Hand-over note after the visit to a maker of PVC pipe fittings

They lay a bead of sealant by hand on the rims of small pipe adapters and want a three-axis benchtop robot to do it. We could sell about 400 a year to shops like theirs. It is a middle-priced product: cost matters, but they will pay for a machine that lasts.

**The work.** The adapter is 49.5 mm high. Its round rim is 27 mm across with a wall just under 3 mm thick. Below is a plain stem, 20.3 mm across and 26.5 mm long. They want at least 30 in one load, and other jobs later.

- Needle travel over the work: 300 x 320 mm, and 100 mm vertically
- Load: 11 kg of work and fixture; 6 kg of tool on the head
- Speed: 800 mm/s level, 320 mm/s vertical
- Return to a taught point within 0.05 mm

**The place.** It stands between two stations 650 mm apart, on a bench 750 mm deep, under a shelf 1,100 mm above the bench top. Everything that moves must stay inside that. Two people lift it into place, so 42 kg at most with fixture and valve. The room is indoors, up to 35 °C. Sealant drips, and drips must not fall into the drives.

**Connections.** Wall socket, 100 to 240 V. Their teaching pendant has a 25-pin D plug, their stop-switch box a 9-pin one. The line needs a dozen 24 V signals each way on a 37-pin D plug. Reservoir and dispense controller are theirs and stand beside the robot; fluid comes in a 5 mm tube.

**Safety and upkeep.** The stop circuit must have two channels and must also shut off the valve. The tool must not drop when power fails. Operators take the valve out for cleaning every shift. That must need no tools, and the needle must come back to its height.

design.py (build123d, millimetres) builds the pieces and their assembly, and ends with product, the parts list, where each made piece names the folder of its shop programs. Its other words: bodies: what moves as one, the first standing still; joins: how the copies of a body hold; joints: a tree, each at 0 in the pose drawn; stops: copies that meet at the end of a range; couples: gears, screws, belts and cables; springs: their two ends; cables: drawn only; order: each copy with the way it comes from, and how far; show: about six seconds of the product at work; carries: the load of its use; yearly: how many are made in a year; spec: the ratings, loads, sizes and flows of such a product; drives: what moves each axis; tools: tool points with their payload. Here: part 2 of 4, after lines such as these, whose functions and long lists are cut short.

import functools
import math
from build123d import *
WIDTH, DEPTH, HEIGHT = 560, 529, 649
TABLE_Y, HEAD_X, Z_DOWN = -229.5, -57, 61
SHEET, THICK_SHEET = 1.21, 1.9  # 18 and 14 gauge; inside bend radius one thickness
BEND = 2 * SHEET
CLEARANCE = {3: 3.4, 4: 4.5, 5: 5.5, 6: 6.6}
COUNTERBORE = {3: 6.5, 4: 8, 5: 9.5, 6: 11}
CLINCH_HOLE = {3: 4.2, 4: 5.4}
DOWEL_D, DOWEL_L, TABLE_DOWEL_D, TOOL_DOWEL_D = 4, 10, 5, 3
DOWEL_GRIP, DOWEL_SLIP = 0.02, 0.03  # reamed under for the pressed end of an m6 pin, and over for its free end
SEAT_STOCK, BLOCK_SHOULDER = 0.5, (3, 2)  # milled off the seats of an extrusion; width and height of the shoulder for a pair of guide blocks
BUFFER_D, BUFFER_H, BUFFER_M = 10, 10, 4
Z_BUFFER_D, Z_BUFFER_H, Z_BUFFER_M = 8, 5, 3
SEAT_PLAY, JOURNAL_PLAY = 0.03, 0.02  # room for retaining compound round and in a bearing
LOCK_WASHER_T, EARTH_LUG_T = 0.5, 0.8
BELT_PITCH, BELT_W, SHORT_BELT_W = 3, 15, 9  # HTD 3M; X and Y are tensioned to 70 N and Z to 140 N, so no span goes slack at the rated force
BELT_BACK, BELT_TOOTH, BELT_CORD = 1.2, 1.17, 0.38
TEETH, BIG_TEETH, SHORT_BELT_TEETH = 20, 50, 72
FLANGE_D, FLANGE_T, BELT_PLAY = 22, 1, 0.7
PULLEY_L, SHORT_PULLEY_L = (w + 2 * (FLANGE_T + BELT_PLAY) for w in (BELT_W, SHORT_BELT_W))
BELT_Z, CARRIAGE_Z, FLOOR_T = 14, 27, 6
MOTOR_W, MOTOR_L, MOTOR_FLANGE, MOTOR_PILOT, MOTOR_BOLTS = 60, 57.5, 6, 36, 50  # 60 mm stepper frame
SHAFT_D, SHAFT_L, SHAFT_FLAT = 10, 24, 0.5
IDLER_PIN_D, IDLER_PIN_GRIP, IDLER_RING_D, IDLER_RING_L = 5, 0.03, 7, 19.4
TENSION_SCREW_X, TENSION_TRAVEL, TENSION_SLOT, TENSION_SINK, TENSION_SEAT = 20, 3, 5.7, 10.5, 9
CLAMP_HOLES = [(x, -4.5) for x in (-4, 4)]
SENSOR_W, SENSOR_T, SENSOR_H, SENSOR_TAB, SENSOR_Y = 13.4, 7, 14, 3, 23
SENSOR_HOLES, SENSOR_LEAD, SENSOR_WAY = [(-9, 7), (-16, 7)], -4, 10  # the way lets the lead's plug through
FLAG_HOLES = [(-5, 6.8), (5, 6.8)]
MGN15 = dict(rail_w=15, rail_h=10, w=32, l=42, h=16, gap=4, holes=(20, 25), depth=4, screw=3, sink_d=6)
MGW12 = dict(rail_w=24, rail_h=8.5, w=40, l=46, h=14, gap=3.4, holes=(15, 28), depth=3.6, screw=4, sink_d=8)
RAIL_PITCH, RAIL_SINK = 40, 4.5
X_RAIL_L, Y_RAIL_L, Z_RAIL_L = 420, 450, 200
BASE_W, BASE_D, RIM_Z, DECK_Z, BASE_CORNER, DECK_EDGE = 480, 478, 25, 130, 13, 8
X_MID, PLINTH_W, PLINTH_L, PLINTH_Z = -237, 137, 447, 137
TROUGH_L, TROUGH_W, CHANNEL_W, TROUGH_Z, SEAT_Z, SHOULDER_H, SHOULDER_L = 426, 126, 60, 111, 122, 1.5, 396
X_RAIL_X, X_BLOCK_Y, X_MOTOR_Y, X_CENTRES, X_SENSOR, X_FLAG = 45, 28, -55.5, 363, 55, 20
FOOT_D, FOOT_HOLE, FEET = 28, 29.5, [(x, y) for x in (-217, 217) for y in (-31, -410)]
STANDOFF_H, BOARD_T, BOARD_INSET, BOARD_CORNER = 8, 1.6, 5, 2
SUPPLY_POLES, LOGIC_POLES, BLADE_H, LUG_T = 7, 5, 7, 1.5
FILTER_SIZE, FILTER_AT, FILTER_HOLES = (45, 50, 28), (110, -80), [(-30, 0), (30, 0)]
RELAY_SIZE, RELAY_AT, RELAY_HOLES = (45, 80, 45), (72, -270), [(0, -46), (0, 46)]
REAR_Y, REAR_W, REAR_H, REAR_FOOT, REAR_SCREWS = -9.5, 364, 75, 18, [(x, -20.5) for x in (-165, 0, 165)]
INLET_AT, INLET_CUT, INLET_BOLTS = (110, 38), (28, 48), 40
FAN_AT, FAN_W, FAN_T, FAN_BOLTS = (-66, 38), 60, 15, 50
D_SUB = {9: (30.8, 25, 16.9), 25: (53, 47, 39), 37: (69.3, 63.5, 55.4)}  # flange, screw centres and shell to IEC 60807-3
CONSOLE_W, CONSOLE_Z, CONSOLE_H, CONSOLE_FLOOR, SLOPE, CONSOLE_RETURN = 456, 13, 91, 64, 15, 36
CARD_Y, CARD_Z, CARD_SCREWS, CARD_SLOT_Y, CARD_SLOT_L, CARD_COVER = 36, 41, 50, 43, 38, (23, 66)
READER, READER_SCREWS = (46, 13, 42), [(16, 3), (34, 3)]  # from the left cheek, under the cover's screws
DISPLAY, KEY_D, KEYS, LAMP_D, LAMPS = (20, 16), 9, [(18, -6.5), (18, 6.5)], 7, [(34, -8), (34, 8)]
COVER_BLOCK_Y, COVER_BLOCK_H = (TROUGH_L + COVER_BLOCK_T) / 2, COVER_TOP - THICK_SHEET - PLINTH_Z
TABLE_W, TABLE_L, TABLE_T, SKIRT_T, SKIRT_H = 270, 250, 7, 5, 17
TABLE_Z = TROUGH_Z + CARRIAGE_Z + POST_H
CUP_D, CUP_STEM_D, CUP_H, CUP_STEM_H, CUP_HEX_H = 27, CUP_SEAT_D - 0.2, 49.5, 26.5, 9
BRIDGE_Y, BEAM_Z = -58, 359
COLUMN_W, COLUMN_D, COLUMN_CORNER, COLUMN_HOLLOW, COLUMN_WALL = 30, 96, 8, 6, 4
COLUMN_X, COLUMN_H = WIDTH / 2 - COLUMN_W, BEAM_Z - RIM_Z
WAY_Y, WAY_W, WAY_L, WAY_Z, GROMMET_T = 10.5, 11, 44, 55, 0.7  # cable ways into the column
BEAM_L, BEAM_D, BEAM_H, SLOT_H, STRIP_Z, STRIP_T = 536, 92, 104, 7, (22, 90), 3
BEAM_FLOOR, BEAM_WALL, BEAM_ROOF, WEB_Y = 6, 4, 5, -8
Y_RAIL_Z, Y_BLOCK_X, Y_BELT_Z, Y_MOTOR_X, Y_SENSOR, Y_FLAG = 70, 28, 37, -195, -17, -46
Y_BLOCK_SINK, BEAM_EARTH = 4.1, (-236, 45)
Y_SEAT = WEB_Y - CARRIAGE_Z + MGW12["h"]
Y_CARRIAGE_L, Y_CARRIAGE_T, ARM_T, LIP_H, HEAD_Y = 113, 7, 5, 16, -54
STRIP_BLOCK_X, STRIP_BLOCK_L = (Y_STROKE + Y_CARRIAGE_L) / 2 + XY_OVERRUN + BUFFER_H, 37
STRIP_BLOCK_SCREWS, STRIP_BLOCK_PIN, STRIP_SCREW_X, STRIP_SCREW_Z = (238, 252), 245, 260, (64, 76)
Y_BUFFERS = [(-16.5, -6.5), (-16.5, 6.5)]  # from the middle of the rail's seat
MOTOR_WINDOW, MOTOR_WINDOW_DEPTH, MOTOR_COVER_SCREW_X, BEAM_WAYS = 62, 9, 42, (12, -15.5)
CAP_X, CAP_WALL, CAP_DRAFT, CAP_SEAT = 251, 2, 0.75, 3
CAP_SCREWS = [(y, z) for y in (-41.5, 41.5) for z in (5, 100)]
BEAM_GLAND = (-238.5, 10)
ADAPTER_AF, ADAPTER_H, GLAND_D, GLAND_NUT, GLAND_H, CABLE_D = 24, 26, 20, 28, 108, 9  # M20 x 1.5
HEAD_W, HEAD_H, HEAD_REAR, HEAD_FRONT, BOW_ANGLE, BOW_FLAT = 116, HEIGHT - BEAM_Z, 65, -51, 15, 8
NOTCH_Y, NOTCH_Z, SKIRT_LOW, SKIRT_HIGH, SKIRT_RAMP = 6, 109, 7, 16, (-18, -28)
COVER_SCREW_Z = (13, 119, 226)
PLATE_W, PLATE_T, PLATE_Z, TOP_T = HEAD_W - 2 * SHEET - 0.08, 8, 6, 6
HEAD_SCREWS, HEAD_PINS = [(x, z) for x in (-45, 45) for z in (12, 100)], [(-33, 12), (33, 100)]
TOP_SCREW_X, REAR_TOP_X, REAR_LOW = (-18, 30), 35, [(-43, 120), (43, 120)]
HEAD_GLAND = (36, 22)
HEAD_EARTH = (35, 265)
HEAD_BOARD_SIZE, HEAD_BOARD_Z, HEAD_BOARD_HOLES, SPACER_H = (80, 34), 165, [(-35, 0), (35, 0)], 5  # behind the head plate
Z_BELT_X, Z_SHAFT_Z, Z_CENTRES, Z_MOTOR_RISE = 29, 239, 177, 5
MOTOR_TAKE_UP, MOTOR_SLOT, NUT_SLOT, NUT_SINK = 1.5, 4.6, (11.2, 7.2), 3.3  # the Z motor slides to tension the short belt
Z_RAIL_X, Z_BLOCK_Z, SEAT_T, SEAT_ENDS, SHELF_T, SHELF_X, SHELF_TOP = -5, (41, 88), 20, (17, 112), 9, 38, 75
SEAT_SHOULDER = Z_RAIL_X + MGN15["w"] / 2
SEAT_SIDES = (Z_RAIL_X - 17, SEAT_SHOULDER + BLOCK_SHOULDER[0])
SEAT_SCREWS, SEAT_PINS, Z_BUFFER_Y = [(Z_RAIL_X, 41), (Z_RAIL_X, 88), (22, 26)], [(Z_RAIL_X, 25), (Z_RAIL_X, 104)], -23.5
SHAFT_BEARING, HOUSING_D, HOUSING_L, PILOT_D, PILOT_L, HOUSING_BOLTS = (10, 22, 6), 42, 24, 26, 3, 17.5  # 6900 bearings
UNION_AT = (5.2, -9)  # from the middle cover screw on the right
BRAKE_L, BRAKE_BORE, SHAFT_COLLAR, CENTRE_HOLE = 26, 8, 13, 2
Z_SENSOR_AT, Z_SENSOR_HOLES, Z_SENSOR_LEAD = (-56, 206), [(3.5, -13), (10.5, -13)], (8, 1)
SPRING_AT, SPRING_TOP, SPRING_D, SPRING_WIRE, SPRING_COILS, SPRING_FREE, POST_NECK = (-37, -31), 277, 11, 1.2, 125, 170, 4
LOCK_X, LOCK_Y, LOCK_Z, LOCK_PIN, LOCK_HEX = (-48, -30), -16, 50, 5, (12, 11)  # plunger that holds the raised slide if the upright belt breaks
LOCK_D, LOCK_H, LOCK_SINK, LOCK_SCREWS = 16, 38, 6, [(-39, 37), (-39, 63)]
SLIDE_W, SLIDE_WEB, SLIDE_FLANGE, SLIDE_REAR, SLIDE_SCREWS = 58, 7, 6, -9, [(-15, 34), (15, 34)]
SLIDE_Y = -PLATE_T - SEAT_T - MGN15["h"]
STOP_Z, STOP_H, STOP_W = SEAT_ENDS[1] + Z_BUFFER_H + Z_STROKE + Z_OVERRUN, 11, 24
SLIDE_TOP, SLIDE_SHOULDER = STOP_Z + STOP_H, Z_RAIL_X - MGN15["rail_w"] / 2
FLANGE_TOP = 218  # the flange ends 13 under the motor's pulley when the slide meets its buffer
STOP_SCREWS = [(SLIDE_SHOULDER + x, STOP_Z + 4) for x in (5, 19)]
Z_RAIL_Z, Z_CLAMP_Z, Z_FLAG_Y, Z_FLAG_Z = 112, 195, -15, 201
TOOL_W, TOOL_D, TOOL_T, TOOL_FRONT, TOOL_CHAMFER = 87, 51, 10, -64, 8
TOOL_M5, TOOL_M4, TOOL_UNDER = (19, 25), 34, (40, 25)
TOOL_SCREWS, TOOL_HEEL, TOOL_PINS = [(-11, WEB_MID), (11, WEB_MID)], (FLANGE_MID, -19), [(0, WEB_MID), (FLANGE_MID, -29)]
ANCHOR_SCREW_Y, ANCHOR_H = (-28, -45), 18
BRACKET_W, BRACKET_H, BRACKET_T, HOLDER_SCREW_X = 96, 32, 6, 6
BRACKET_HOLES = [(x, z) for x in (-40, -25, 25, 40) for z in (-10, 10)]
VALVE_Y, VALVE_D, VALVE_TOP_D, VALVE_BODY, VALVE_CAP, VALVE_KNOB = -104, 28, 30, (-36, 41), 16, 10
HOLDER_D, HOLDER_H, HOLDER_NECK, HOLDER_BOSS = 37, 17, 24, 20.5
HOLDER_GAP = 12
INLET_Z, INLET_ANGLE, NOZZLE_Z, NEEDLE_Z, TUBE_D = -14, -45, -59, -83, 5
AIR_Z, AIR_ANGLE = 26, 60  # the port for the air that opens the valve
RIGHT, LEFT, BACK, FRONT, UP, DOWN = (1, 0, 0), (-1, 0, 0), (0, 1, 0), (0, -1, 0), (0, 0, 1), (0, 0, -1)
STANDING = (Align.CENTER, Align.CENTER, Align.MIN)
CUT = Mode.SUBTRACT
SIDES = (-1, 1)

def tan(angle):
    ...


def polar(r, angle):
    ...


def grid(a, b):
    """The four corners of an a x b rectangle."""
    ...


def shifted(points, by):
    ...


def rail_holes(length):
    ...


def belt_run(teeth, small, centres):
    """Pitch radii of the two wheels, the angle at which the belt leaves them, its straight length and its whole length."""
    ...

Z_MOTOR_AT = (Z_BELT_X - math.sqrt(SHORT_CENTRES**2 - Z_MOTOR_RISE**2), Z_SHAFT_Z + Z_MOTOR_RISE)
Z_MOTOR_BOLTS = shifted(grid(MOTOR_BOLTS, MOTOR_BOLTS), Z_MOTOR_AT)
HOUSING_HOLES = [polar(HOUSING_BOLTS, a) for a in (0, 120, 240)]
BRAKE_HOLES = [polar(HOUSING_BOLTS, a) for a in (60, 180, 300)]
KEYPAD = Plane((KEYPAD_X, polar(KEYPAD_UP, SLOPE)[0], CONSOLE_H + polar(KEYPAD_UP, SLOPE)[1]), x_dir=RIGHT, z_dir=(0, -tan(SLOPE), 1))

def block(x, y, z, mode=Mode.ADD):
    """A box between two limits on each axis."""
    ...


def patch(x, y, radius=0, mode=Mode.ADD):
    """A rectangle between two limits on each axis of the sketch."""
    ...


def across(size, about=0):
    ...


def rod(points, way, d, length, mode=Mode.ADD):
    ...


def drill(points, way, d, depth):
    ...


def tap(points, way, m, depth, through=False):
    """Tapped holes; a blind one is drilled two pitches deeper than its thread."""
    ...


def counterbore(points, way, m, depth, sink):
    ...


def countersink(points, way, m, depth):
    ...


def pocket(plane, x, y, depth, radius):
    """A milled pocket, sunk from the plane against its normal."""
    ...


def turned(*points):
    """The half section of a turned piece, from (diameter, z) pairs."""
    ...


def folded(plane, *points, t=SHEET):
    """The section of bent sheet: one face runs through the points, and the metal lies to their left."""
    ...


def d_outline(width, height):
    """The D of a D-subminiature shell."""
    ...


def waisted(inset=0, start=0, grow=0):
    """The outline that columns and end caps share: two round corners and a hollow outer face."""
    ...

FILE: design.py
def make_strip_block():
    depth = BEAM_D / 2 - STRIP_T + Y_SEAT
    with BuildPart() as post:
        block((0, STRIP_BLOCK_L), (-depth, 0), across(MGW12["rail_w"]))
        counterbore([(x - STRIP_BLOCK_X, -depth, 0) for x in STRIP_BLOCK_SCREWS], BACK, 4, depth, 12)
        tap([(STRIP_SCREW_X - STRIP_BLOCK_X, -depth, z - Y_RAIL_Z) for z in STRIP_SCREW_Z], BACK, 3, 7)
        drill([(STRIP_BLOCK_PIN - STRIP_BLOCK_X, 0, 0)], FRONT, DOWEL_D + DOWEL_SLIP, 7)
        tap([(0, y, z) for y, z in Y_BUFFERS], RIGHT, BUFFER_M, 6)
    return post.part


def strip_section():
    with BuildSketch(Plane.YZ) as section:
        patch((0, STRIP_T), across(STRIP_Z[1] - STRIP_Z[0]), 0.5)
    return section.sketch


def make_beam_strip():
    with BuildPart() as strip:
        extrude(strip_section(), amount=BEAM_L / 2, both=True)
        countersink([(x, 0, z - sum(STRIP_Z) / 2) for x in across(2 * STRIP_SCREW_X) for z in STRIP_SCREW_Z], BACK, 3, STRIP_T)
    return strip.part


def cap_form(inset):
    """The end cap's outside, or with an inset the room in it, drafted along x."""
    mouth, play = CAP_X - COLUMN_X, 0.6
    with BuildPart(mode=Mode.PRIVATE) as form:
        with BuildSketch(Plane.YZ.offset(mouth)):
            patch(across(COLUMN_D + 2 * (play - inset)), (0.1, BEAM_H + CAP_WALL + play - inset))
        extrude(amount=COLUMN_W, taper=CAP_DRAFT)
        extrude(waisted(inset, 0, play), amount=BEAM_H + 10, mode=Mode.INTERSECT)
    return form.part


@functools.cache
def cap_room():
    seat = BEAM_L / 2 - COLUMN_X
    with BuildPart() as room:
        add(cap_form(CAP_WALL))
        for y, z in CAP_SCREWS:  # corner bosses that bear on the beam's end
            with BuildSketch(Plane.YZ.offset(seat)):
                up = math.copysign(1, z - BEAM_H / 2)
                patch((y - math.copysign(4.8, y), y + math.copysign(12, y)), (z - up * 4.8, z + up * 12), 3)
            extrude(amount=COLUMN_W - seat, taper=-1, mode=CUT)
    return room.part


def make_end_cap():
    seat = BEAM_L / 2 - COLUMN_X
    with BuildPart() as cap:
        add(cap_form(0))
        add(cap_room(), mode=CUT)
        drill([(seat, y, z) for y, z in CAP_SCREWS], RIGHT, CLEARANCE[3], CAP_SEAT)
        with Locations(*(Plane((seat + CAP_SEAT, y, z), z_dir=RIGHT) for y, z in CAP_SCREWS)):
            Cone(3.05, 3.3, 10, align=STANDING, mode=CUT)
    return cap.part


def make_motor_cover():
    crown, rise, tip = MOTOR_W / 2 + 3, 11.5, MOTOR_COVER_SCREW_X + 6
    with BuildPart() as cover:
        line = [(-tip, 0), (SHEET - crown, 0), (SHEET - crown, rise - SHEET), (crown - SHEET, rise - SHEET), (crown - SHEET, 0), (tip, 0)]
        extrude(folded(Plane.XY, *line), amount=MOTOR_WINDOW / 2 + 1, both=True)
        drill([(x, 0, 0) for x in across(2 * MOTOR_COVER_SCREW_X)], BACK, CLEARANCE[3], SHEET)
    return cover.part


Y_SHOULDER = Y_RAIL_Z + MGW12["w"] / 2


def y_carriage_section():
    """As extruded, with stock on the blocks' seat, the shoulder and the lips."""
    face, lip, top = WEB_Y - CARRIAGE_Z, -BEAM_D / 2 - 1, STRIP_Z[1] + 1 + ARM_T
    with BuildSketch(Plane.YZ) as section:
        patch((face - Y_CARRIAGE_T, face + SEAT_STOCK), (9, top))
        patch((face, face + BLOCK_SHOULDER[1]), (Y_SHOULDER - SEAT_STOCK, top))
        for edge, way in ((STRIP_Z[0] - 1, -1), (STRIP_Z[1] + 1, 1)):  # an arm through each slot, with a lip for the head
            patch((HEAD_Y, face), (edge, edge + way * ARM_T))
            patch((HEAD_Y - SEAT_STOCK, lip), (edge, edge + way * LIP_H))
        fillet(section.vertices(), 0.5)
    return section.sketch


Y_BLOCK_SCREWS = [(x + a, Y_RAIL_Z + b) for x in across(2 * Y_BLOCK_X) for a, b in grid(*MGW12["holes"])]


def make_y_carriage():
    face = WEB_Y - CARRIAGE_Z
    with BuildPart() as carriage:
        extrude(y_carriage_section(), amount=Y_CARRIAGE_L / 2, both=True)
        block(across(Y_CARRIAGE_L), (face, 0), (0, Y_SHOULDER), CUT)
        block(across(Y_CARRIAGE_L), (HEAD_Y - 2 * SEAT_STOCK, HEAD_Y), (0, 2 * BEAM_H), CUT)
        counterbore([(x, face - Y_CARRIAGE_T, z) for x, z in Y_BLOCK_SCREWS], BACK, 3, Y_CARRIAGE_T, Y_BLOCK_SINK)
        counterbore([(x, face - Y_CARRIAGE_T, z) for x, z in shifted(CLAMP_HOLES, (0, Y_BELT_Z))], BACK, 3, Y_CARRIAGE_T, 3.2)
        tap([(Y_FLAG + x, face, Y_BELT_Z - SENSOR_Y + y) for x, y in FLAG_HOLES], FRONT, 3, 4.7)
        tap([(x, HEAD_Y, z) for x, z in HEAD_SCREWS], BACK, 5, 7, through=True)
        drill([(x, HEAD_Y, z) for x, z in HEAD_PINS], BACK, DOWEL_D - DOWEL_GRIP, 7)
    return carriage.part


# ---------------------------------------------------------------- head and Z axis


Z_BLOCK_SCREWS = [(Z_RAIL_X + b, z + a) for z in Z_BLOCK_Z for a, b in grid(*MGN15["holes"])]


def make_head_plate():
    top = HEAD_H - TOP_T
    front = lambda points: [(x, -PLATE_T, z) for x, z in points]
    with BuildPart() as plate:
        block(across(PLATE_W), (-PLATE_T, 0), (PLATE_Z, top))
        drill(front(HEAD_SCREWS), BACK, CLEARANCE[5], PLATE_T)
        counterbore([(x, 0, z) for x, z in SEAT_SCREWS], FRONT, 4, PLATE_T, 4.2)
        drill(front(SEAT_PINS), BACK, DOWEL_D - DOWEL_GRIP, PLATE_T)
        drill(front(HEAD_PINS), BACK, DOWEL_D + DOWEL_SLIP, PLATE_T)
        drill(front(Z_BLOCK_SCREWS), BACK, COUNTERBORE[3], PLATE_T)  # the guide blocks are tightened through these, on their rail
        with BuildSketch(Plane.XZ):  # slots for the motor's pilot and screws
            with Locations(Z_MOTOR_AT):
                SlotCenterToCenter(MOTOR_TAKE_UP, MOTOR_PILOT + 0.1)
            with Locations(*Z_MOTOR_BOLTS):
                SlotCenterToCenter(MOTOR_TAKE_UP, MOTOR_SLOT)
        extrude(amount=PLATE_T, mode=CUT)
        with BuildSketch(Plane.XZ.offset(PLATE_T)), Locations(*Z_MOTOR_BOLTS):  # the nuts slide in these, and can't turn
            SlotOverall(*NUT_SLOT)
        extrude(amount=-NUT_SINK, mode=CUT)
        tap(front([(SPRING_AT[0], SPRING_TOP), HEAD_EARTH, *LOCK_SCREWS]), BACK, 4, PLATE_T, through=True)
        drill(front([(Z_BELT_X, Z_SHAFT_Z)]), BACK, PILOT_D, PLATE_T)
        countersink(front([(Z_BELT_X + y, Z_SHAFT_Z - x) for x, y in HOUSING_HOLES]), BACK, 3, PLATE_T)
        tap(front(shifted(Z_SENSOR_HOLES, Z_SENSOR_AT) + shifted(HEAD_BOARD_HOLES, (0, HEAD_BOARD_Z))), BACK, 3, PLATE_T, through=True)
        drill(front(REAR_LOW), BACK, CLEARANCE[3], PLATE_T)
        drill(front(shifted([Z_SENSOR_LEAD], Z_SENSOR_AT)), BACK, SENSOR_WAY, PLATE_T)
        tap([(x, -PLATE_T / 2, top) for x in TOP_SCREW_X], DOWN, 4, 9)
        for side in SIDES:
            tap([(side * PLATE_W / 2, -PLATE_T / 2, z) for z in COVER_SCREW_Z], (-side, 0, 0), 3, 5.7)
    return plate.part


def make_guide_seat():
    with BuildPart() as seat:
        block(SEAT_SIDES, (-SEAT_T, 0), SEAT_ENDS)
        block((SEAT_SHOULDER, SEAT_SIDES[1]), (-SEAT_T - BLOCK_SHOULDER[1], -SEAT_T), SEAT_ENDS)  # both blocks lie against this shoulder
        block((SEAT_SIDES[1], SHELF_X), (-SHELF_T, 0), (SEAT_ENDS[0], SHELF_TOP))
        fillet(seat.edges().filter_by(Axis.Y).sort_by_distance((SEAT_SIDES[1], -SHELF_T / 2, SHELF_TOP))[0], 5)
        counterbore([(x, 0, z) for x, z in Z_BLOCK_SCREWS], FRONT, 3, SEAT_T, 11.5)
        tap([(x, 0, z) for x, z in SEAT_SCREWS[:2]], FRONT, 4, 10)
        tap([(x, 0, z) for x, z in SEAT_SCREWS[2:]], FRONT, 4, SHELF_T, through=True)
        tap([(Z_BELT_X, 0, Z_SHAFT_Z - Z_CENTRES - TENSION_SCREW_X)], FRONT, 5, SHELF_T, through=True)
        drill([(x, 0, z) for x, z in SEAT_PINS], FRONT, DOWEL_D + DOWEL_SLIP, 7)
        for z, way in zip(SEAT_ENDS, (UP, DOWN)):
            tap([(Z_RAIL_X, Z_BUFFER_Y + PLATE_T, z)], way, Z_BUFFER_M, 6)
    return seat.part


def housing_profile():
    seat, width, pilot = SHAFT_BEARING[1] + SEAT_PLAY, SHAFT_BEARING[2], PILOT_D - 0.04
    return [(seat + 0.8, PILOT_L), (pilot - 0.8, PILOT_L), (pilot, PILOT_L - 0.4), (pilot, 0), (HOUSING_D - 1, 0), (HOUSING_D, -0.5), (HOUSING_D, 0.5 - HOUSING_L), (HOUSING_D - 1, -HOUSING_L),
            (seat + 0.8, -HOUSING_L), (seat, 0.4 - HOUSING_L), (seat, width - HOUSING_L), (seat - 3, width - HOUSING_L), (seat - 3, PILOT_L - width), (seat, PILOT_L - width), (seat, PILOT_L - 0.4)]


def make_bearing_housing():
    with BuildPart() as housing:
        revolve(turned(*housing_profile()), Axis.Z)
        tap([(x, y, 0) for x, y in HOUSING_HOLES], DOWN, 3, 7)
        tap([(x, y, -HOUSING_L) for x, y in BRAKE_HOLES], UP, 3, 7)
    return housing.part


BIG_PULLEY_Z = PLATE_T + 0.8
Z_PULLEY_Z = PLATE_T + SHELF_T + BELT_Z - PULLEY_L / 2


def countershaft_profile():
    d, end, tail = SHAFT_BEARING[0] - JOURNAL_PLAY, Z_PULLEY_Z + PULLEY_L, 2 - HOUSING_L - BRAKE_L
    return [(0, tail + CENTRE_HOLE), (2 * CENTRE_HOLE * tan(30), tail), (BRAKE_BORE - 1, tail), (BRAKE_BORE, tail + 0.5), (BRAKE_BORE, -HOUSING_L - 3), (d - 0.8, -HOUSING_L - 3), (d, -HOUSING_L - 2.6), (d, -HOUSING_L - 1.1),
            (8, -HOUSING_L - 1.1), (8, -HOUSING_L), (d, -HOUSING_L), (d, PILOT_L), (SHAFT_COLLAR, PILOT_L), (SHAFT_COLLAR, BIG_PULLEY_Z), (d, BIG_PULLEY_Z), (d, end - 0.5), (d - 1, end), (0, end)]  # groove for DIN 6799 8


def flats(d, z, count=2):
    """Flats for set screws, on +x and +y of a shaft."""
    for x, y in [((d / 2 - SHAFT_FLAT, d), (-d, d)), ((-d, d), (d / 2 - SHAFT_FLAT, d))][:count]:
        block(x, y, z, CUT)


COUNTERSHAFT_FLATS = [(SHAFT_BEARING[0], across(7, BIG_PULLEY_Z + SHORT_PULLEY_L / 2), 2), (SHAFT_BEARING[0], across(8, Z_PULLEY_Z + PULLEY_L / 2), 2), (BRAKE_BORE, (2 - HOUSING_L - BRAKE_L, -HOUSING_L - 4), 1)]


def make_countershaft():
    with BuildPart() as shaft:
        revolve(turned(*countershaft_profile()), Axis.Z)
        for d, z, count in COUNTERSHAFT_FLATS:
            flats(d, z, count)
    return shaft.part


POST_L, POST_D, POST_THREAD, POST_FLATS = -SPRING_AT[1] - PLATE_T, 7, 7, (6, (5, 12))


def spring_post_profile():
    low, high = across(SPRING_D + 2, POST_L)
    return [(0, -POST_THREAD), (3, -POST_THREAD), (4, 0.5 - POST_THREAD), (4, -1.6), (3, -1.6), (3, 0), (POST_D, 0), (POST_D, low),
            (POST_NECK, low), (POST_NECK, high), (POST_D, high), (POST_D, high + 2.5), (POST_D - 1, high + 3), (0, high + 3)]


def make_spring_post():
    with BuildPart() as post:
        revolve(turned(*spring_post_profile()), Axis.Z)
        for side in SIDES:  # spanner flats
            block((side * POST_FLATS[0] / 2, side * POST_D), across(POST_D), POST_FLATS[1], CUT)
    return post.part


SPRING_L = SPRING_TOP - POST_NECK / 2 + Z_DOWN - ANCHOR_H


def make_balance_spring():
    with BuildPart() as spring:
        Cylinder(SPRING_D / 2, SPRING_L, align=STANDING)
        drill([(0, 0, 0)], UP, SPRING_D - 2 * SPRING_WIRE, SPRING_L)
    return spring.part


def slide_section():
    """As extruded, with stock on the rail's seat and its shoulder."""
    left, right = across(SLIDE_W)
    with BuildSketch() as section:
        patch((left, right), (SLIDE_Y - SLIDE_WEB, SLIDE_Y))
        patch((SLIDE_SHOULDER, right), (SLIDE_Y, SLIDE_Y + SEAT_STOCK))
        patch((left, left + SLIDE_FLANGE), (SLIDE_Y, SLIDE_REAR))
        patch((SLIDE_SHOULDER - 3, SLIDE_SHOULDER + SEAT_STOCK), (SLIDE_Y, SLIDE_Y + SHOULDER_H))  # rail and stop lie against this shoulder
        fillet(section.vertices().group_by(Axis.Y)[0] + section.vertices().group_by(Axis.Y)[-1], 1)
    return section.sketch


def make_z_slide():
    face = SLIDE_Y - SLIDE_WEB
    with BuildPart() as slide:
        extrude(Plane.XY.offset(TOOL_T) * slide_section(), amount=SLIDE_TOP - TOOL_T)
        block((SLIDE_SHOULDER, SLIDE_W), (SLIDE_Y, 0), (0, SLIDE_TOP), CUT)
        block((-SLIDE_W, SLIDE_FLANGE - SLIDE_W / 2), (SLIDE_Y, 0), (FLANGE_TOP, SLIDE_TOP), CUT)
        tap([(Z_RAIL_X, face, Z_RAIL_Z + z) for z in rail_holes(Z_RAIL_L)], BACK, 3, SLIDE_WEB, through=True)
        tap([(x, face, z) for x, z in SLIDE_SCREWS], BACK, 4, SLIDE_WEB + SHOULDER_H, through=True)
        counterbore([(Z_BELT_X + y, face, Z_CLAMP_Z - x) for x, y in CLAMP_HOLES], BACK, 3, SLIDE_WEB, 3.2)
        tap([(-SLIDE_W / 2, Z_FLAG_Y - y, Z_FLAG_Z + x) for x, y in FLAG_HOLES], RIGHT, 3, SLIDE_FLANGE, through=True)
        tap([(x, y, TOOL_T) for x, y in TOOL_SCREWS], UP, 4, 12)
        tap([(*TOOL_HEEL, TOOL_T)], UP, 3, 11)
        drill([(x, y, TOOL_T) for x, y in TOOL_PINS], UP, TOOL_DOWEL_D + DOWEL_SLIP, 7)
        drill([(x, face, z) for x, z in STOP_SCREWS], BACK, CLEARANCE[4], SLIDE_WEB)
        drill([(-SLIDE_W / 2, LOCK_Y, LOCK_Z)], RIGHT, LOCK_PIN + 0.5, SLIDE_FLANGE)  # meets the lock's pin at the top of the stroke
    return slide.part


def make_z_stop():
    with BuildPart() as stop:
        block((SLIDE_SHOULDER, SLIDE_SHOULDER + STOP_W), (SLIDE_Y, Z_BUFFER_Y + 1.5), (STOP_Z, SLIDE_TOP))
        tap([(x, SLIDE_Y, z) for x, z in STOP_SCREWS], BACK, 4, 11)
    return stop.part


def make_tool_plate():
    row = lambda xs: [(side * x, TOOL_FRONT, TOOL_T / 2) for side in SIDES for x in xs]
    with BuildPart() as plate:
        block(across(TOOL_W), (TOOL_FRONT, TOOL_FRONT + TOOL_D), (0, TOOL_T))
        chamfer(plate.edges().filter_by(Axis.Z).group_by(Axis.Y)[-1], TOOL_CHAMFER)
        tap(row(TOOL_M5), BACK, 5, 20)
        tap(row([TOOL_M4]), BACK, 4, 8)
        tap([(side * TOOL_UNDER[0], TOOL_FRONT + TOOL_UNDER[1], 0) for side in SIDES], UP, 5, TOOL_T, through=True)
        counterbore([(x, y, 0) for x, y in TOOL_SCREWS], UP, 4, TOOL_T, 4.2)
        counterbore([(*TOOL_HEEL, 0)], UP, 3, TOOL_T, 3.2)
        drill([(x, y, 0) for x, y in TOOL_PINS], UP, TOOL_DOWEL_D - DOWEL_GRIP, TOOL_T)
        tap([(-TOOL_W / 2, y, TOOL_T / 2) for y in ANCHOR_SCREW_Y], RIGHT, 3, 6)
    return plate.part


def make_spring_anchor():
    face, ends = -TOOL_W / 2 - SHEET, (ANCHOR_SCREW_Y[0] + 6, ANCHOR_SCREW_Y[1] - 6)
    with BuildPart() as anchor:
        extrude(folded(Plane.XZ.offset(-ends[0]), (-SLIDE_W / 2 - 1, ANCHOR_H), (face, ANCHOR_H), (face, 0)), amount=ends[0] - ends[1], dir=FRONT)
        drill([(face, y, TOOL_T / 2) for y in ANCHOR_SCREW_Y], RIGHT, CLEARANCE[3], SHEET)
        drill([(*SPRING_AT, ANCHOR_H)], DOWN, 3, SHEET)
    return anchor.part


def make_lock_block():
    face = -PLATE_T - LOCK_D
    with BuildPart() as lock:
        block(LOCK_X, (face, -PLATE_T), across(LOCK_H, LOCK_Z))
        counterbore([(x, face, z) for x, z in LOCK_SCREWS], BACK, 4, LOCK_D, LOCK_SINK)
        tap([(LOCK_X[0], LOCK_Y, LOCK_Z)], RIGHT, 10, LOCK_X[1] - LOCK_X[0], through=True)
    return lock.part


def head_outline(inset, rear):
    """The head seen from above: flat sides, and a front that bows between two short flats."""
    half, flat = HEAD_W / 2, polar(BOW_FLAT, BOW_ANGLE)
    radius = (half - flat[0]) / math.sin(math.radians(BOW_ANGLE))
    centre = HEAD_FRONT - flat[1] + polar(radius, BOW_ANGLE)[0]
    bow = lambda angle: (polar(radius - inset, angle)[1], centre - polar(radius - inset, angle)[0])
    corner = HEAD_FRONT + inset * tan((90 - BOW_ANGLE) / 2)
    with BuildSketch(mode=Mode.PRIVATE) as outline:
        with BuildLine():
            Polyline(bow(BOW_ANGLE), (half - inset, corner), (half - inset, rear), (inset - half, rear), (inset - half, corner), bow(-BOW_ANGLE))
            ThreePointArc(bow(-BOW_ANGLE), bow(0), bow(BOW_ANGLE))
        make_face()
        fillet(outline.vertices().group_by(Axis.Y)[1], max(BEND - inset, 1))
    return outline.sketch


def make_head_cover():
    with BuildPart() as cover:
        with BuildSketch(Plane.XY.offset(SKIRT_LOW)):
            add(head_outline(0, HEAD_REAR))
            add(head_outline(SHEET, HEAD_REAR + 1), mode=CUT)
        extrude(amount=HEAD_H - SKIRT_LOW)
        with BuildSketch(Plane.YZ):
            patch((NOTCH_Y, HEAD_REAR + 10), (-10, NOTCH_Z), 3)
            Polygon((SKIRT_RAMP[0], SKIRT_LOW), (SKIRT_RAMP[1], SKIRT_HIGH), (-HEAD_W, SKIRT_HIGH), (-HEAD_W, 0), (SKIRT_RAMP[0], 0), align=None)
        extrude(amount=HEAD_W, both=True, mode=CUT)
        drill([(-HEAD_W / 2, -PLATE_T / 2, z) for z in COVER_SCREW_Z], RIGHT, CLEARANCE[3] + 0.2, HEAD_W)
        pocket(Plane((-HEAD_W / 2, 0, 0), x_dir=FRONT, z_dir=LEFT), (-NOTCH_Y - 5, 8 - LOCK_Y), across(16, LOCK_Z), SHEET, 3)  # open to the rear, so the cover slides on past the plunger
    return cover.part


def make_head_top():
    with BuildPart() as top:
        extrude(head_outline(SHEET + 0.3, HEAD_REAR - SHEET), amount=TOP_T)
        countersink([(x, -PLATE_T / 2, TOP_T) for x in TOP_SCREW_X], DOWN, 4, TOP_T)
        tap([(*HEAD_GLAND, TOP_T)], DOWN, GLAND_D, TOP_T, through=True)
        tap([(x, HEAD_REAR - SHEET, TOP_T / 2) for x in across(2 * REAR_TOP_X)], FRONT, 3, 6)
    return top.part


def make_rear_cover():
    with BuildPart() as cover:
        extrude(folded(Plane.YZ, (0, NOTCH_Z + 18), (0, NOTCH_Z), (HEAD_REAR, NOTCH_Z), (HEAD_REAR, HEAD_H)), amount=HEAD_W / 2 - SHEET - 0.4, both=True)
        drill([(x, 0, z) for x, z in REAR_LOW], BACK, CLINCH_HOLE[3], SHEET)
        with BuildSketch(Plane.XZ.offset(-HEAD_REAR)):
            with Locations(*((x, HEAD_H) for x in across(2 * REAR_TOP_X))):  # open notches, which take up the bends' tolerance
                SlotCenterToCenter(TOP_T + 1, CLEARANCE[3] + 0.2, rotation=90)
            with Locations((0, Z_SHAFT_Z - 45)), GridLocations(10, 0, 8, 1):  # the motor's heat leaves here
                SlotOverall(30, 3, rotation=90)
        extrude(amount=SHEET, dir=FRONT, mode=CUT)
    return cover.part


def make_valve_bracket():
    with BuildPart() as bracket:
        with BuildSketch(Plane.XZ):
            RectangleRounded(BRACKET_W, BRACKET_H, 2)
        extrude(amount=BRACKET_T)
        drill([(x, 0, 0) for x in across(2 * TOOL_M5[1])], FRONT, CLEARANCE[5], BRACKET_T)
        countersink([(x, 0, 0) for x in across(2 * HOLDER_SCREW_X)], FRONT, 4, BRACKET_T)
        tap([(x, 0, z) for x, z in BRACKET_HOLES], FRONT, 4, BRACKET_T, through=True)
    return bracket.part


def holder_ring():
    """The valve holder before its ring is opened."""
    reach = TOOL_FRONT - BRACKET_T - VALVE_Y
    with BuildPart(mode=Mode.PRIVATE) as holder:
        with BuildSketch() as outline:
            Circle(HOLDER_D / 2)
            patch(across(HOLDER_NECK), (0, reach))
            patch((-HOLDER_BOSS, 0), across(10))
            fillet([v for v in outline.vertices() if abs(Vector(v).length - HOLDER_D / 2) < 0.01 and v.X < HOLDER_D / 2 - 1], 3.5)
            Circle((VALVE_D + 0.1) / 2, mode=CUT)
        extrude(amount=HOLDER_H / 2, both=True)
        tap([(x, reach, 0) for x in across(2 * HOLDER_SCREW_X)], FRONT, 4, 8)
        tap([(-HOLDER_BOSS, 0, 0)], RIGHT, 4, HOLDER_BOSS - VALVE_D / 2 + 1, through=True)
    return holder.part


def make_valve_holder():
    with BuildPart() as holder:
        add(holder_ring())
        with BuildSketch(), Locations(polar(HOLDER_D / 2, INLET_ANGLE)):
            Rectangle(HOLDER_D / 2, HOLDER_GAP, rotation=INLET_ANGLE)
        extrude(amount=HOLDER_H, both=True, mode=CUT)
    return holder.part


# ---------------------------------------------------------------- bought parts

HEADS = {"ISO4762": {3: (5.5, 3), 4: (7, 4), 5: (8.5, 5), 6: (10, 6)}, "ISO7380": {3: (5.7, 1.65), 4: (7.6, 2.2)}}
KEY = {3: 2, 4: 2.5, 5: 4, 6: 5}


def hexagon(flats_size, z, mode=Mode.ADD, sides=6):
    with BuildSketch(Plane.XY.offset(z[0]), mode=Mode.PRIVATE) as outline:
        RegularPolygon(flats_size / 2, sides, major_radius=False)
    extrude(outline.sketch, amount=z[1] - z[0], mode=mode)


@functools.cache
def make_screw(name):
    standard, size = name.split()
    m, length = map(int, size[1:].split("x"))
    shank = [(0, -length), (0.77 * m, -length), (m, 0.12 * m - length)]
    if standard in HEADS:
        d, top = HEADS[standard][m]
        head = [(m, 0), (d, 0), (d, 0.9 * top), (0.9 * d, top)] if standard == "ISO4762" else [(m, 0), (d, 0), (d, 0.15 * top), (0.9 * d, 0.4 * top), (0.45 * d, top)]
    else:
        top, head = 0, [(m, -0.62 * m), (2.24 * m, 0)] if standard == "ISO10642" else [(m, 0)]
    with BuildPart() as screw:
        revolve(turned(*shank, *head, (0, top)), Axis.Z)
        hexagon(m / 2 if standard == "ISO4026" else KEY[m], (top - 0.4 * m, top), CUT)
    return screw.part


def make_ring(*points):
    with BuildPart() as ring:
        revolve(turned(*points), Axis.Z)
    return ring.part


@functools.cache
def make_sleeve(bore, outside, length):
    return make_ring((bore, 0), (outside, 0), (outside, length), (bore, length))


@functools.cache
def make_dowel(d, length):
    return make_ring((0, 0), (0.8 * d, 0), (d, 0.1 * d), (d, length - 0.1 * d), (0.8 * d, length), (0, length))


@functools.cache
def make_clinch_nut(m):
    d, height = {3: (6.3, 1.5), 4: (7.9, 2)}[m]
    return make_ring((m, -0.9), (CLINCH_HOLE[m], -0.9), (CLINCH_HOLE[m], 0), (d, 0), (d, height), (m, height))


@functools.cache
def make_nut(m):
    with BuildPart() as nut:
        hexagon({3: 5.5, 4: 7}[m], (0, 0.8 * m))
        drill([(0, 0, 0)], UP, m, m)
    return nut.part


def make_clip(groove, outside, thickness):
    with BuildPart() as clip:
        add(make_sleeve(groove, outside, thickness))
        block((0, outside), across(0.84 * groove), (0, thickness), CUT)
    return clip.part


def make_inner_ring(size):
    bore, outside, width = size
    return make_sleeve(bore, round(bore + 0.317 * (outside - bore), 1), width)


def make_outer_ring(size):
    bore, outside, width = size
    gap, land = round(bore + 0.317 * (outside - bore), 1) + 0.06, outside - 0.25 * (outside - bore)
    return make_ring((gap, 0.3), (land, 0.3), (land, 0), (outside, 0), (outside, width), (land, width), (land, width - 0.3), (gap, width - 0.3))


ROTOR_D, ROTOR_Z = 34, (-45, -13)

def make_motor():
    with BuildPart() as motor:
        with BuildSketch() as outline:
            Rectangle(MOTOR_W, MOTOR_W)
            chamfer(outline.vertices(), 2.5)
        extrude(amount=-MOTOR_L)
        for x, y in grid(MOTOR_W, MOTOR_W):  # the screws lie in the corners of the stator
            pocket(Plane.XY.offset(-MOTOR_FLANGE), across(19, x), across(19, y), MOTOR_L, 4.4)
        rod([(0, 0, 0)], UP, MOTOR_PILOT, 1.5)
        drill([(x, y, 0) for x, y in grid(MOTOR_BOLTS, MOTOR_BOLTS)], DOWN, CLEARANCE[4], MOTOR_FLANGE)
        drill([(0, 0, 2)], DOWN, SHAFT_D + 0.04, MOTOR_L - 1)
        drill([(0, 0, ROTOR_Z[0] - 0.1)], UP, ROTOR_D + 0.4, ROTOR_Z[1] - ROTOR_Z[0] + 0.2)
    return motor.part


def make_rotor():
    with BuildPart() as rotor:
        low, high = ROTOR_Z
        revolve(turned((0, low - 8), (SHAFT_D, low - 8), (SHAFT_D, low), (ROTOR_D, low), (ROTOR_D, high), (SHAFT_D, high), (SHAFT_D, SHAFT_L - 0.5), (SHAFT_D - 1, SHAFT_L), (0, SHAFT_L)), Axis.Z)
        flats(SHAFT_D, (SHAFT_L - 15, SHAFT_L))
    return rotor.part


def pulley_size(teeth, belt_w):
    return teeth * BELT_PITCH / math.tau - BELT_CORD, belt_w + 2 * (FLANGE_T + BELT_PLAY)


def toothed_wheel(teeth, belt_w, bore, flanges):
    r, length = pulley_size(teeth, belt_w)
    with BuildPart(mode=Mode.PRIVATE) as wheel:
        with BuildSketch():
            Circle(r)
            with PolarLocations(r - 0.3, teeth):
                Circle(0.95, mode=CUT)
        extrude(amount=length)
        for z in (0, length - FLANGE_T)[:flanges]:
            rod([(0, 0, z)], UP, FLANGE_D, FLANGE_T)
        drill([(0, 0, 0)], UP, bore, length)
    return wheel.part


def make_pulley(teeth, belt_w, flanges):
    r, length = pulley_size(teeth, belt_w)
    with BuildPart() as pulley:
        add(toothed_wheel(teeth, belt_w, SHAFT_D + 0.02, flanges))
        for way in (RIGHT, BACK):
            drill([(0, 0, length / 2)], way, 3, r + 1)
    return pulley.part


def make_idler():  # the wheel with the outer rings of its two ball bearings
    return toothed_wheel(TEETH, BELT_W, IDLER_RING_D + 0.06, 2)


def make_belt(teeth, centres, width, first=0):
    """A closed belt about a wheel at the origin and a 20-tooth wheel along x; first: how far on its first tooth lies."""
    big_r, small_r, leave, straight, length = belt_run(teeth, TEETH, centres)
    on = lambda x, r, angle: Vector(x + r * math.cos(angle), r * math.sin(angle))

    def tooth(s, rise):
        for x, r, start, sweep in ((0, big_r, leave, math.tau - 2 * leave), (centres, small_r, -leave, 2 * leave)):
            if s <= r * sweep:
                return on(x, r + rise, start + s / r)
            s, end = s - r * sweep, start + sweep
            if s <= straight + 1e-6:
                return on(x, r + rise, end) + Vector(-math.sin(end), math.cos(end)) * s
            s -= straight

    def loop(rise):
        with BuildSketch(mode=Mode.PRIVATE) as outline:
            with BuildLine():
                ThreePointArc(*(on(0, big_r + rise, a) for a in (leave, math.pi, -leave)))
                ThreePointArc(*(on(centres, small_r + rise, a) for a in (-leave, 0, leave)))
                for a in (leave, -leave):
                    Line(on(0, big_r + rise, a), on(centres, small_r + rise, a))
            make_face()
        return outline.sketch

    with BuildPart() as belt:
        with BuildSketch():
            add(loop(BELT_BACK - BELT_CORD))
            add(loop(-BELT_CORD), mode=CUT)
            with Locations(*(tooth(first + i * BELT_PITCH, 0.85 - BELT_CORD - BELT_TOOTH) for i in range(round(length / BELT_PITCH)))):
                Circle(0.85)
        extrude(amount=width / 2, both=True)
    return belt.part


def rail_section(guide, play=0):
    with BuildSketch(Plane.YZ, mode=Mode.PRIVATE) as section:
        patch(across(guide["rail_w"] + 2 * play), (0, guide["rail_h"] + play))
        with Locations(*((y, guide["rail_h"] - 2.7) for y in across(guide["rail_w"] + 0.6))):  # ball tracks
            Circle(1.5 - play, mode=CUT)
    return section.sketch


def make_rail(guide, length):
    with BuildPart() as rail:
        extrude(rail_section(guide), amount=length / 2, both=True)
        for d, depth in ((guide["screw"] + 0.5, guide["rail_h"]), (guide["sink_d"], RAIL_SINK)):
            drill([(x, 0, guide["rail_h"]) for x in rail_holes(length)], DOWN, d, depth)
    return rail.part


def make_guide_block(guide):
    with BuildPart() as carriage:
        block(across(guide["l"]), across(guide["w"]), (guide["gap"], guide["h"]))
        for x in across(guide["l"] - 5):  # end caps and wipers lie below the mounting face
            block(across(5, x), across(guide["w"]), (guide["h"] - 0.4, guide["h"]), CUT)
        extrude(rail_section(guide, 0.02), amount=guide["l"], both=True, mode=CUT)
        drill([(x, y, guide["h"]) for x, y in grid(*guide["holes"])], DOWN, 3, guide["depth"])
    return carriage.part


def make_buffer(d, height, m):
    return make_ring((0, -m - 1), (m, -m - 1), (m, 0), (d, 0), (d, height - 0.6), (d - 1.2, height), (0, height))


def make_home_sensor():
    with BuildPart() as sensor:
        block(across(SENSOR_T), across(SENSOR_W), (0, SENSOR_H))
        block(across(SENSOR_T), across(5), (6.5, SENSOR_H), CUT)
        block((-20, 0), (1.5, 10.3), (0, SENSOR_TAB))
        block((SENSOR_LEAD - 1.5, 0), across(SENSOR_W), (0, SENSOR_TAB))
        drill([(x, y, 0) for x, y in SENSOR_HOLES], UP, 3.2, SENSOR_TAB)
    return sensor.part


def make_side_sensor():
    slot = Z_FLAG_Y + PLATE_T
    with BuildPart() as sensor:
        block((0, SENSOR_H), (slot - SENSOR_W / 2, 0), across(SENSOR_T))
        block((6.5, SENSOR_H), across(5, slot), across(SENSOR_T), CUT)
        block((0, SENSOR_H), (-SENSOR_TAB, 0), (0, -17))
        drill([(x, 0, z) for x, z in Z_SENSOR_HOLES], FRONT, 3.2, SENSOR_TAB)
    return sensor.part


BRAKE_DISC = (-20, -16)


def make_brake():
    with BuildPart() as brake:
        low, high = BRAKE_DISC
        revolve(turned((19, 0), (HOUSING_D, 0), (HOUSING_D, -BRAKE_L), (14, -BRAKE_L), (14, low - 0.1), (29, low - 0.1), (29, high + 0.1), (14, high + 0.1), (14, -4), (19, -4)), Axis.Z)
        drill([(x, y, 0) for x, y in BRAKE_HOLES], DOWN, CLEARANCE[3], BRAKE_L)
    return brake.part


def make_brake_disc():
    with BuildPart() as disc:
        low, high = BRAKE_DISC
        revolve(turned((0, low - 3), (13, low - 3), (13, low), (28, low), (28, high), (13, high), (13, -6), (0, -6)), Axis.Z)
        with BuildSketch():
            Circle(BRAKE_BORE / 2 + 0.02)
            patch((BRAKE_BORE / 2 - SHAFT_FLAT + 0.02, BRAKE_BORE), across(2 * BRAKE_BORE), mode=CUT)
        extrude(amount=-BRAKE_L, mode=CUT)
    return disc.part


FOOT_H, FOOT_WEB = RIM_Z, 8


def make_foot():  # the screw clamps through its steel bush; drawn as one piece
    return make_ring((11, 0), (FOOT_D - 6, 0), (FOOT_D - 3, 1.5), (FOOT_D, FOOT_H), (CLEARANCE[5], FOOT_H), (CLEARANCE[5], FOOT_H - FOOT_WEB), (11, FOOT_H - FOOT_WEB))


def make_supply(size, holes, terminals):
    with BuildPart() as supply:
        Box(*size, align=STANDING)
        block(across(size[0]), (size[1] / 2 - 14, size[1] / 2), (size[2] / 2, size[2]), CUT)
        rod([(x, y, size[2] / 2) for x, y in supply_terminals(size, terminals)], UP, 6, 2)
        drill([(x, y, 0) for x, y in holes], UP, 3, 5)
    return supply.part


def supply_terminals(size, count):
    """Live, neutral and earth, then minus and plus."""
    return [((i - (count - 1) / 2) * 9.5, size[1] / 2 - 7) for i in range(count)]


def make_lugged(size, holes):
    with BuildPart() as unit:
        Box(*size, align=STANDING)
        fillet(unit.edges().filter_by(Axis.Z), 3)
        with BuildSketch():
            SlotCenterPoint((0, 0), holes[1], 12)
        extrude(amount=LUG_T)
        drill([(x, y, 0) for x, y in holes], UP, CLEARANCE[4], LUG_T)
        for x, y in blades(size):
            block(across(6.3, x), across(0.8, y), (size[2], size[2] + BLADE_H))
    return unit.part


def make_safety_relay():
    with BuildPart() as relay:
        add(make_lugged(RELAY_SIZE, RELAY_HOLES))
        block(across(8), across(38), (RELAY_SIZE[2], RELAY_SIZE[2] + BLADE_H))  # ten-pole plug for the stop loops, the reset and the monitor contacts
    return relay.part


def blades(size):
    """Blade terminals 6.3 x 0.8: left front, left rear, right front, right rear."""
    return grid(size[0] / 2, size[1] - 12)


INLET_L, INLET_BLADES = 28, [(FILTER_SIZE[0] / 4, 10), (-FILTER_SIZE[0] / 4, 10), (0, 20)]  # live, neutral and earth


def make_inlet():
    with BuildPart() as inlet:
        with BuildSketch():
            RectangleRounded(INLET_BOLTS + 8, INLET_CUT[1] + 6, 4)
        extrude(amount=2)
        with BuildSketch():
            RectangleRounded(INLET_CUT[0] - 0.6, INLET_CUT[1] - 0.6, 1.5)
        extrude(amount=-INLET_L)
        pocket(Plane.XY.offset(2), across(24), (-22, -5), 17, 3)  # IEC 60320 C14
        for x, y in ((-7, -15), (0, -11), (7, -15)):
            block(across(2, x), across(4, y), (-15, -1))
        for x, y in INLET_BLADES:
            block(across(0.8, x), across(6.3, y), (-INLET_L, -INLET_L - BLADE_H))
        block(across(23), (-3, 5), (2, 3))  # fuse drawer
        block(across(19), (9, 21), (2, 5))  # rocker
        drill([(x, 0, 0) for x in across(INLET_BOLTS)], UP, CLEARANCE[3], 2)
    return inlet.part


def make_fan():  # wheel and frame are drawn as one
    with BuildPart() as fan:
        with BuildSketch():
            RectangleRounded(FAN_W, FAN_W, 4)
            Circle(FAN_W / 2 - 1.5, mode=CUT)
            Circle(12)
            with PolarLocations(20, 7):
                Rectangle(19, 5, rotation=20)
            with Locations(*grid(FAN_BOLTS, FAN_BOLTS)):
                Circle(CLEARANCE[3] / 2, mode=CUT)
        extrude(amount=-FAN_T)
    return fan.part


SOCKET_L = 9


def make_socket(pins):
    flange, centres, shell = D_SUB[pins]
    with BuildPart() as socket:
        with BuildSketch():
            RectangleRounded(flange, 12.5, 1)
        extrude(amount=-1)
        extrude(d_outline(shell - 0.4, 8.2), amount=6)
        extrude(d_outline(shell, 10), amount=-SOCKET_L)
        rod([(x, 0, 0) for x in across(centres)], DOWN, 5.4, 4.5)
        extrude(Plane.XY.offset(5) * d_outline(shell - 1.4, 7.2), amount=1, mode=CUT)
        drill([(x, 0, 0) for x in across(centres)], DOWN, 3, 4.5)
    return socket.part


def make_insert(pins):
    with BuildPart() as insert:
        extrude(Plane.XY.offset(5) * d_outline(D_SUB[pins][2] - 1.4, 7.2), amount=0.8)
        for count, y in ((pins // 2 + 1, 1.42), (pins // 2, -1.42)):
            drill([((i - (count - 1) / 2) * 2.77, y, 5) for i in range(count)], UP, 1.1, 1)
    return insert.part


def make_jack_post():
    with BuildPart() as post:
        hexagon(4.75, (0, 4.8))
        rod([(0, 0, 0)], DOWN, 3, 5)
        drill([(0, 0, 4.8)], DOWN, 2.4, 4)
    return post.part


def make_card_reader():
    floor, sides = SHEET - CARD_Z, across(READER[1], READER_SCREWS[0][1])
    with BuildPart() as reader:
        block((0, READER[0]), sides, across(READER[2]))
        block((READER_SCREWS[0][0] - 6, READER_SCREWS[1][0] + 6), sides, (floor, 0))  # its foot stands on the console's floor
        block((0, 30), across(2.4, CARD_SLOT_Y - CARD_Y), across(CARD_SLOT_L - 1), CUT)
        drill([(x, y, floor) for x, y in READER_SCREWS], UP, 3, 7)
    return reader.part


def make_display():
    with BuildPart() as display:
        Box(*DISPLAY, STANDOFF_H, align=STANDING)
    return display.part


def make_key():
    with BuildPart() as key:
        Box(8, 8, 4, align=STANDING)
        revolve(turned((0, 4), (KEY_D - 0.4, 4), (KEY_D - 0.4, STANDOFF_H + 0.8), (KEY_D - 2, STANDOFF_H + 1.3), (0, STANDOFF_H + 1.3)), Axis.Z)
    return key.part


def make_lamp():
    top = STANDOFF_H + 1.5
    return make_ring((0, 0), (LAMP_D, 0), (LAMP_D, top - 0.6), (LAMP_D - 1.5, top), (3, top), (3, top + 1), (1.6, top + 2), (0, top + 2.2))


def make_adapter():
    with BuildPart() as adapter:
        hexagon(ADAPTER_AF, (0, ADAPTER_H))
        rod([(0, 0, 0)], DOWN, GLAND_D, BEAM_ROOF)
        drill([(0, 0, ADAPTER_H)], DOWN, GLAND_D, 10)
        drill([(0, 0, ADAPTER_H)], DOWN, 15, 2 * ADAPTER_H)
    return adapter.part


def make_gland():  # its spiral bends with the cable; drawn straight, as rings
    turns, bore = 7, CABLE_D + 0.2
    step = (GLAND_H - GLAND_NUT - 3) / turns
    spiral = []
    for i in range(turns):
        z, d = GLAND_NUT + i * step, ADAPTER_AF - i * 0.5
        spiral += [(d - 7, z), (d - 7, z + 0.25 * step), (d - 1, z + 0.3 * step), (d, z + 0.45 * step), (d, z + 0.8 * step), (d - 1, z + 0.95 * step)]
    with BuildPart() as gland:
        revolve(turned((bore, -8), (GLAND_D, -8), (GLAND_D, 0), (23, 0), (23, GLAND_NUT - 7), (ADAPTER_AF - 0.2, GLAND_NUT - 7), (23, GLAND_NUT - 0.5), *spiral, (19, GLAND_H), (bore, GLAND_H)), Axis.Z)
        hexagon(ADAPTER_AF, (0, 5))
        hexagon(ADAPTER_AF, (6.5, GLAND_NUT - 7))
        drill([(0, 0, 0)], UP, bore, GLAND_H)
    return gland.part


def make_grommet():
    with BuildPart() as grommet:
        with BuildSketch():
            RectangleRounded(WAY_W, WAY_L, 5)
        extrude(amount=COLUMN_WALL)
        with BuildSketch():
            RectangleRounded(WAY_W, WAY_L + 4, 5)
        extrude(amount=-GROMMET_T)
        pocket(Plane.XY.offset(COLUMN_WALL), across(WAY_W - 2 * GROMMET_T), across(WAY_L - 2 * GROMMET_T), 2 * COLUMN_WALL, 5 - GROMMET_T)
    return grommet.part


def make_cup():
    neck, rim = CUP_STEM_H + CUP_HEX_H, CUP_H
    with BuildPart() as cup:
        revolve(turned((0, 0), (CUP_STEM_D - 1, 0), (CUP_STEM_D, 0.5), (CUP_STEM_D, CUP_STEM_H), (CUP_D, CUP_STEM_H), (CUP_D, rim), (0, rim)), Axis.Z)
        hexagon(CUP_D + 0.5, (CUP_STEM_H, neck), sides=8)
        drill([(0, 0, rim)], DOWN, 21.3, rim - neck + 3)
        drill([(0, 0, rim)], DOWN, 14, rim)
    return cup.part


def make_valve():
    (low, high), step = VALVE_BODY, (TOOL_T + HOLDER_H) / 2
    with BuildPart() as valve:
        revolve(turned((2.6, NOZZLE_Z - 4), (4, NOZZLE_Z - 4), (4, NOZZLE_Z), (8, NOZZLE_Z), (11, NOZZLE_Z + 6), (16, NOZZLE_Z + 7), (16, NOZZLE_Z + 11), (13, NOZZLE_Z + 12), (13, low - 7), (22, low - 7),
                       (23, low), (VALVE_D - 2, low), (VALVE_D, low + 2), (VALVE_D, step), (VALVE_TOP_D, step), (VALVE_TOP_D, high), (0, high), (0, INLET_Z + 4), (6, INLET_Z + 4), (6, low), (2.6, low - 3)), Axis.Z)
        for angle, z, start in ((INLET_ANGLE, INLET_Z, 0), (AIR_ANGLE, AIR_Z, 6)):
            way = (*polar(1, angle), 0)
            drill([(*polar(start, angle), z)], way, 5, VALVE_D)
            drill([(*polar(VALVE_D / 2 - 1, angle), z)], way, 10, 3)
    return valve.part


def make_valve_cap():
    low, high, top = VALVE_BODY[1], VALVE_BODY[1] + VALVE_CAP, VALVE_BODY[1] + VALVE_CAP + VALVE_KNOB
    return make_ring((0, low), (VALVE_D, low), (VALVE_D, high - 2), (VALVE_D - 3, high), (13, high), (13, high + 3), (18, high + 3), (18, top - 1), (16, top), (0, top))


def make_needle_hub():
    return make_ring((4, NOZZLE_Z), (7.5, NOZZLE_Z), (6, NOZZLE_Z - 8), (3, NOZZLE_Z - 12), (1.2, NOZZLE_Z - 12), (1.2, NOZZLE_Z - 6), (4, NOZZLE_Z - 5))  # Luer taper


def make_needle():
    return make_ring((0.8, NEEDLE_Z), (1.2, NEEDLE_Z), (1.2, NOZZLE_Z - 7), (0.8, NOZZLE_Z - 7))


ELBOW_OUT, ELBOW_UP = 11, 15


def make_elbow():
    with BuildPart() as elbow:
        rod([(0, 0, 0)], DOWN, 5, 4)
        hexagon(8, (0, 4))
        rod([(0, 0, 4)], UP, 9, ELBOW_OUT - 4)
        rod([(0, -5, ELBOW_OUT)], BACK, 11, ELBOW_UP + 5)
        drill([(0, 0, -4)], UP, 2.5, ELBOW_OUT + 4)
        drill([(0, ELBOW_UP, ELBOW_OUT)], FRONT, TUBE_D + 0.1, ELBOW_UP + 2)
    return elbow.part


UNION_Y = (-20, 5)


def make_union():
    x, z = UNION_AT
    with BuildPart() as union:
        rod([(x, UNION_Y[0], z)], BACK, 10, UNION_Y[1] - UNION_Y[0])
        block((0, 2), across(8), (z, 4))
        drill([(x, UNION_Y[0], z)], BACK, TUBE_D + 0.1, 2 * VALVE_D)
        drill([(0, 0, 0)], RIGHT, CLEARANCE[3], 2)
    return union.part


WING_L = 10


def make_wing_screw():
    with BuildPart() as screw:
        revolve(turned((0, -WING_L), (3.2, -WING_L), (4, 0.4 - WING_L), (4, 0), (8, 0), (6.5, 6), (0, 6)), Axis.Z)
        with BuildSketch(Plane.XZ):
            for side in SIDES:
                with Locations((side * 6, 6.5)):
                    SlotOverall(12, 7, rotation=side * 40)
        extrude(amount=1, both=True)
    return screw.part


def make_lock_plunger():  # drawn at rest, with its knob pulled out and its pin inside the thread
    low, rest = LOCK_X[0] - LOCK_X[1], LOCK_HEX[1] + 6
    with BuildPart() as plunger:
        revolve(turned((0, low), (9, low), (10, low + 0.5), (10, 0), (7, 0), (7, rest), (16, rest), (18, rest + 1), (18, rest + 13), (16, rest + 14), (0, rest + 14)), Axis.Z)
        hexagon(LOCK_HEX[0], (0, LOCK_HEX[1]))
    return plunger.part


def make_earth_lug():
    with BuildPart() as lug:
        add(make_sleeve(4.3, 8.5, EARTH_LUG_T))
        block(across(4), (3, 10), (0, EARTH_LUG_T))
        block(across(4), (9, 15), (0, 3.5))
    return lug.part


# ---------------------------------------------------------------- places


def frame(origin, z_dir=UP, x_dir=None):
    return Plane(origin, x_dir=x_dir, z_dir=z_dir).location


def spots(place, points, z, up=UP):
    """Places on a plane of a frame, at height z, for parts whose axis points up or down."""
    return [place * frame((x, y, z), up) for x, y in points]


def faces(place, points, y, out):
    """The same on an upright face, for parts whose axis points forward or back."""
    return [place * frame((x, y, z), out) for x, z in points]


def point(place, *local):
    return tuple((place * Pos(*local)).position)


def heading(place, local):
    return tuple(Vector(point(place, *local)) - place.position)


BASE = Pos(0, 0, 0)
PANEL = Pos(0, 0, RIM_Z)
REAR = Pos(0, REAR_Y, RIM_Z)
CONSOLE = Pos(0, -DEPTH, CONSOLE_Z)
KEYS_ON = CONSOLE * KEYPAD.location
KEY_BOARD = KEYS_ON * Pos(0, 0, -STANDOFF_H)
CARD = CONSOLE * frame((-CONSOLE_W / 2, CARD_Y, CARD_Z), LEFT, FRONT)
COLUMNS = [Pos(side * COLUMN_X, BRIDGE_Y, RIM_Z) * Rot(0, 0, 90 - 90 * side) for side in SIDES]
CAPS = [column * Pos(0, 0, COLUMN_H) for column in COLUMNS]
BEAM = Pos(0, BRIDGE_Y, BEAM_Z)
STRIP_BLOCKS = [BEAM * Pos(side * STRIP_BLOCK_X, Y_SEAT, Y_RAIL_Z) * Rot(0, 90 - 90 * side, 0) for side in SIDES]
COVER_BLOCKS = [Pos(0, X_MID + side * COVER_BLOCK_Y, PLINTH_Z) * Rot(0, 0, 90 + 90 * side) for side in SIDES]
X_CARRIAGE = Pos(0, TABLE_Y, TROUGH_Z + CARRIAGE_Z)
TABLE = Pos(0, TABLE_Y, TABLE_Z)
FIXTURE = TABLE * Pos(0, 0, TABLE_T)
Y_CARRIAGE = BEAM * Pos(HEAD_X, 0, 0)
HEAD = Y_CARRIAGE * Pos(0, HEAD_Y, 0)
SLIDE = HEAD * Pos(0, 0, -Z_DOWN)
BRACKET = SLIDE * Pos(0, TOOL_FRONT, TOOL_T / 2)
VALVE = SLIDE * Pos(0, VALVE_Y, 0)
PORTS = [(INLET_ANGLE, INLET_Z), (AIR_ANGLE, AIR_Z)]
ELBOW, AIR_ELBOW = (VALVE * frame((*polar(VALVE_D / 2 - 1, angle), z), (*polar(1, angle), 0), (*polar(1, angle + 90), 0)) for angle, z in PORTS)
UNION = HEAD * Pos(HEAD_W / 2, -PLATE_T / 2, COVER_SCREW_Z[1])
GLANDS = [BEAM * Pos(*BEAM_GLAND, BEAM_H) * Rot(0, 0, 30), HEAD * Pos(*HEAD_GLAND, HEAD_H) * Rot(0, 0, 30)]

# The three belt drives, X, Y and Z: frame, distance to the idler, and where the clamp stands
DRIVES = [frame((0, X_MOTOR_Y, TROUGH_Z), UP, FRONT), BEAM * frame((Y_MOTOR_X, WEB_Y, Y_BELT_Z), FRONT, RIGHT), HEAD * frame((Z_BELT_X, -PLATE_T - SHELF_T, Z_SHAFT_Z), FRONT, DOWN)]
CENTRES = [X_CENTRES, -2 * Y_MOTOR_X, Z_CENTRES]
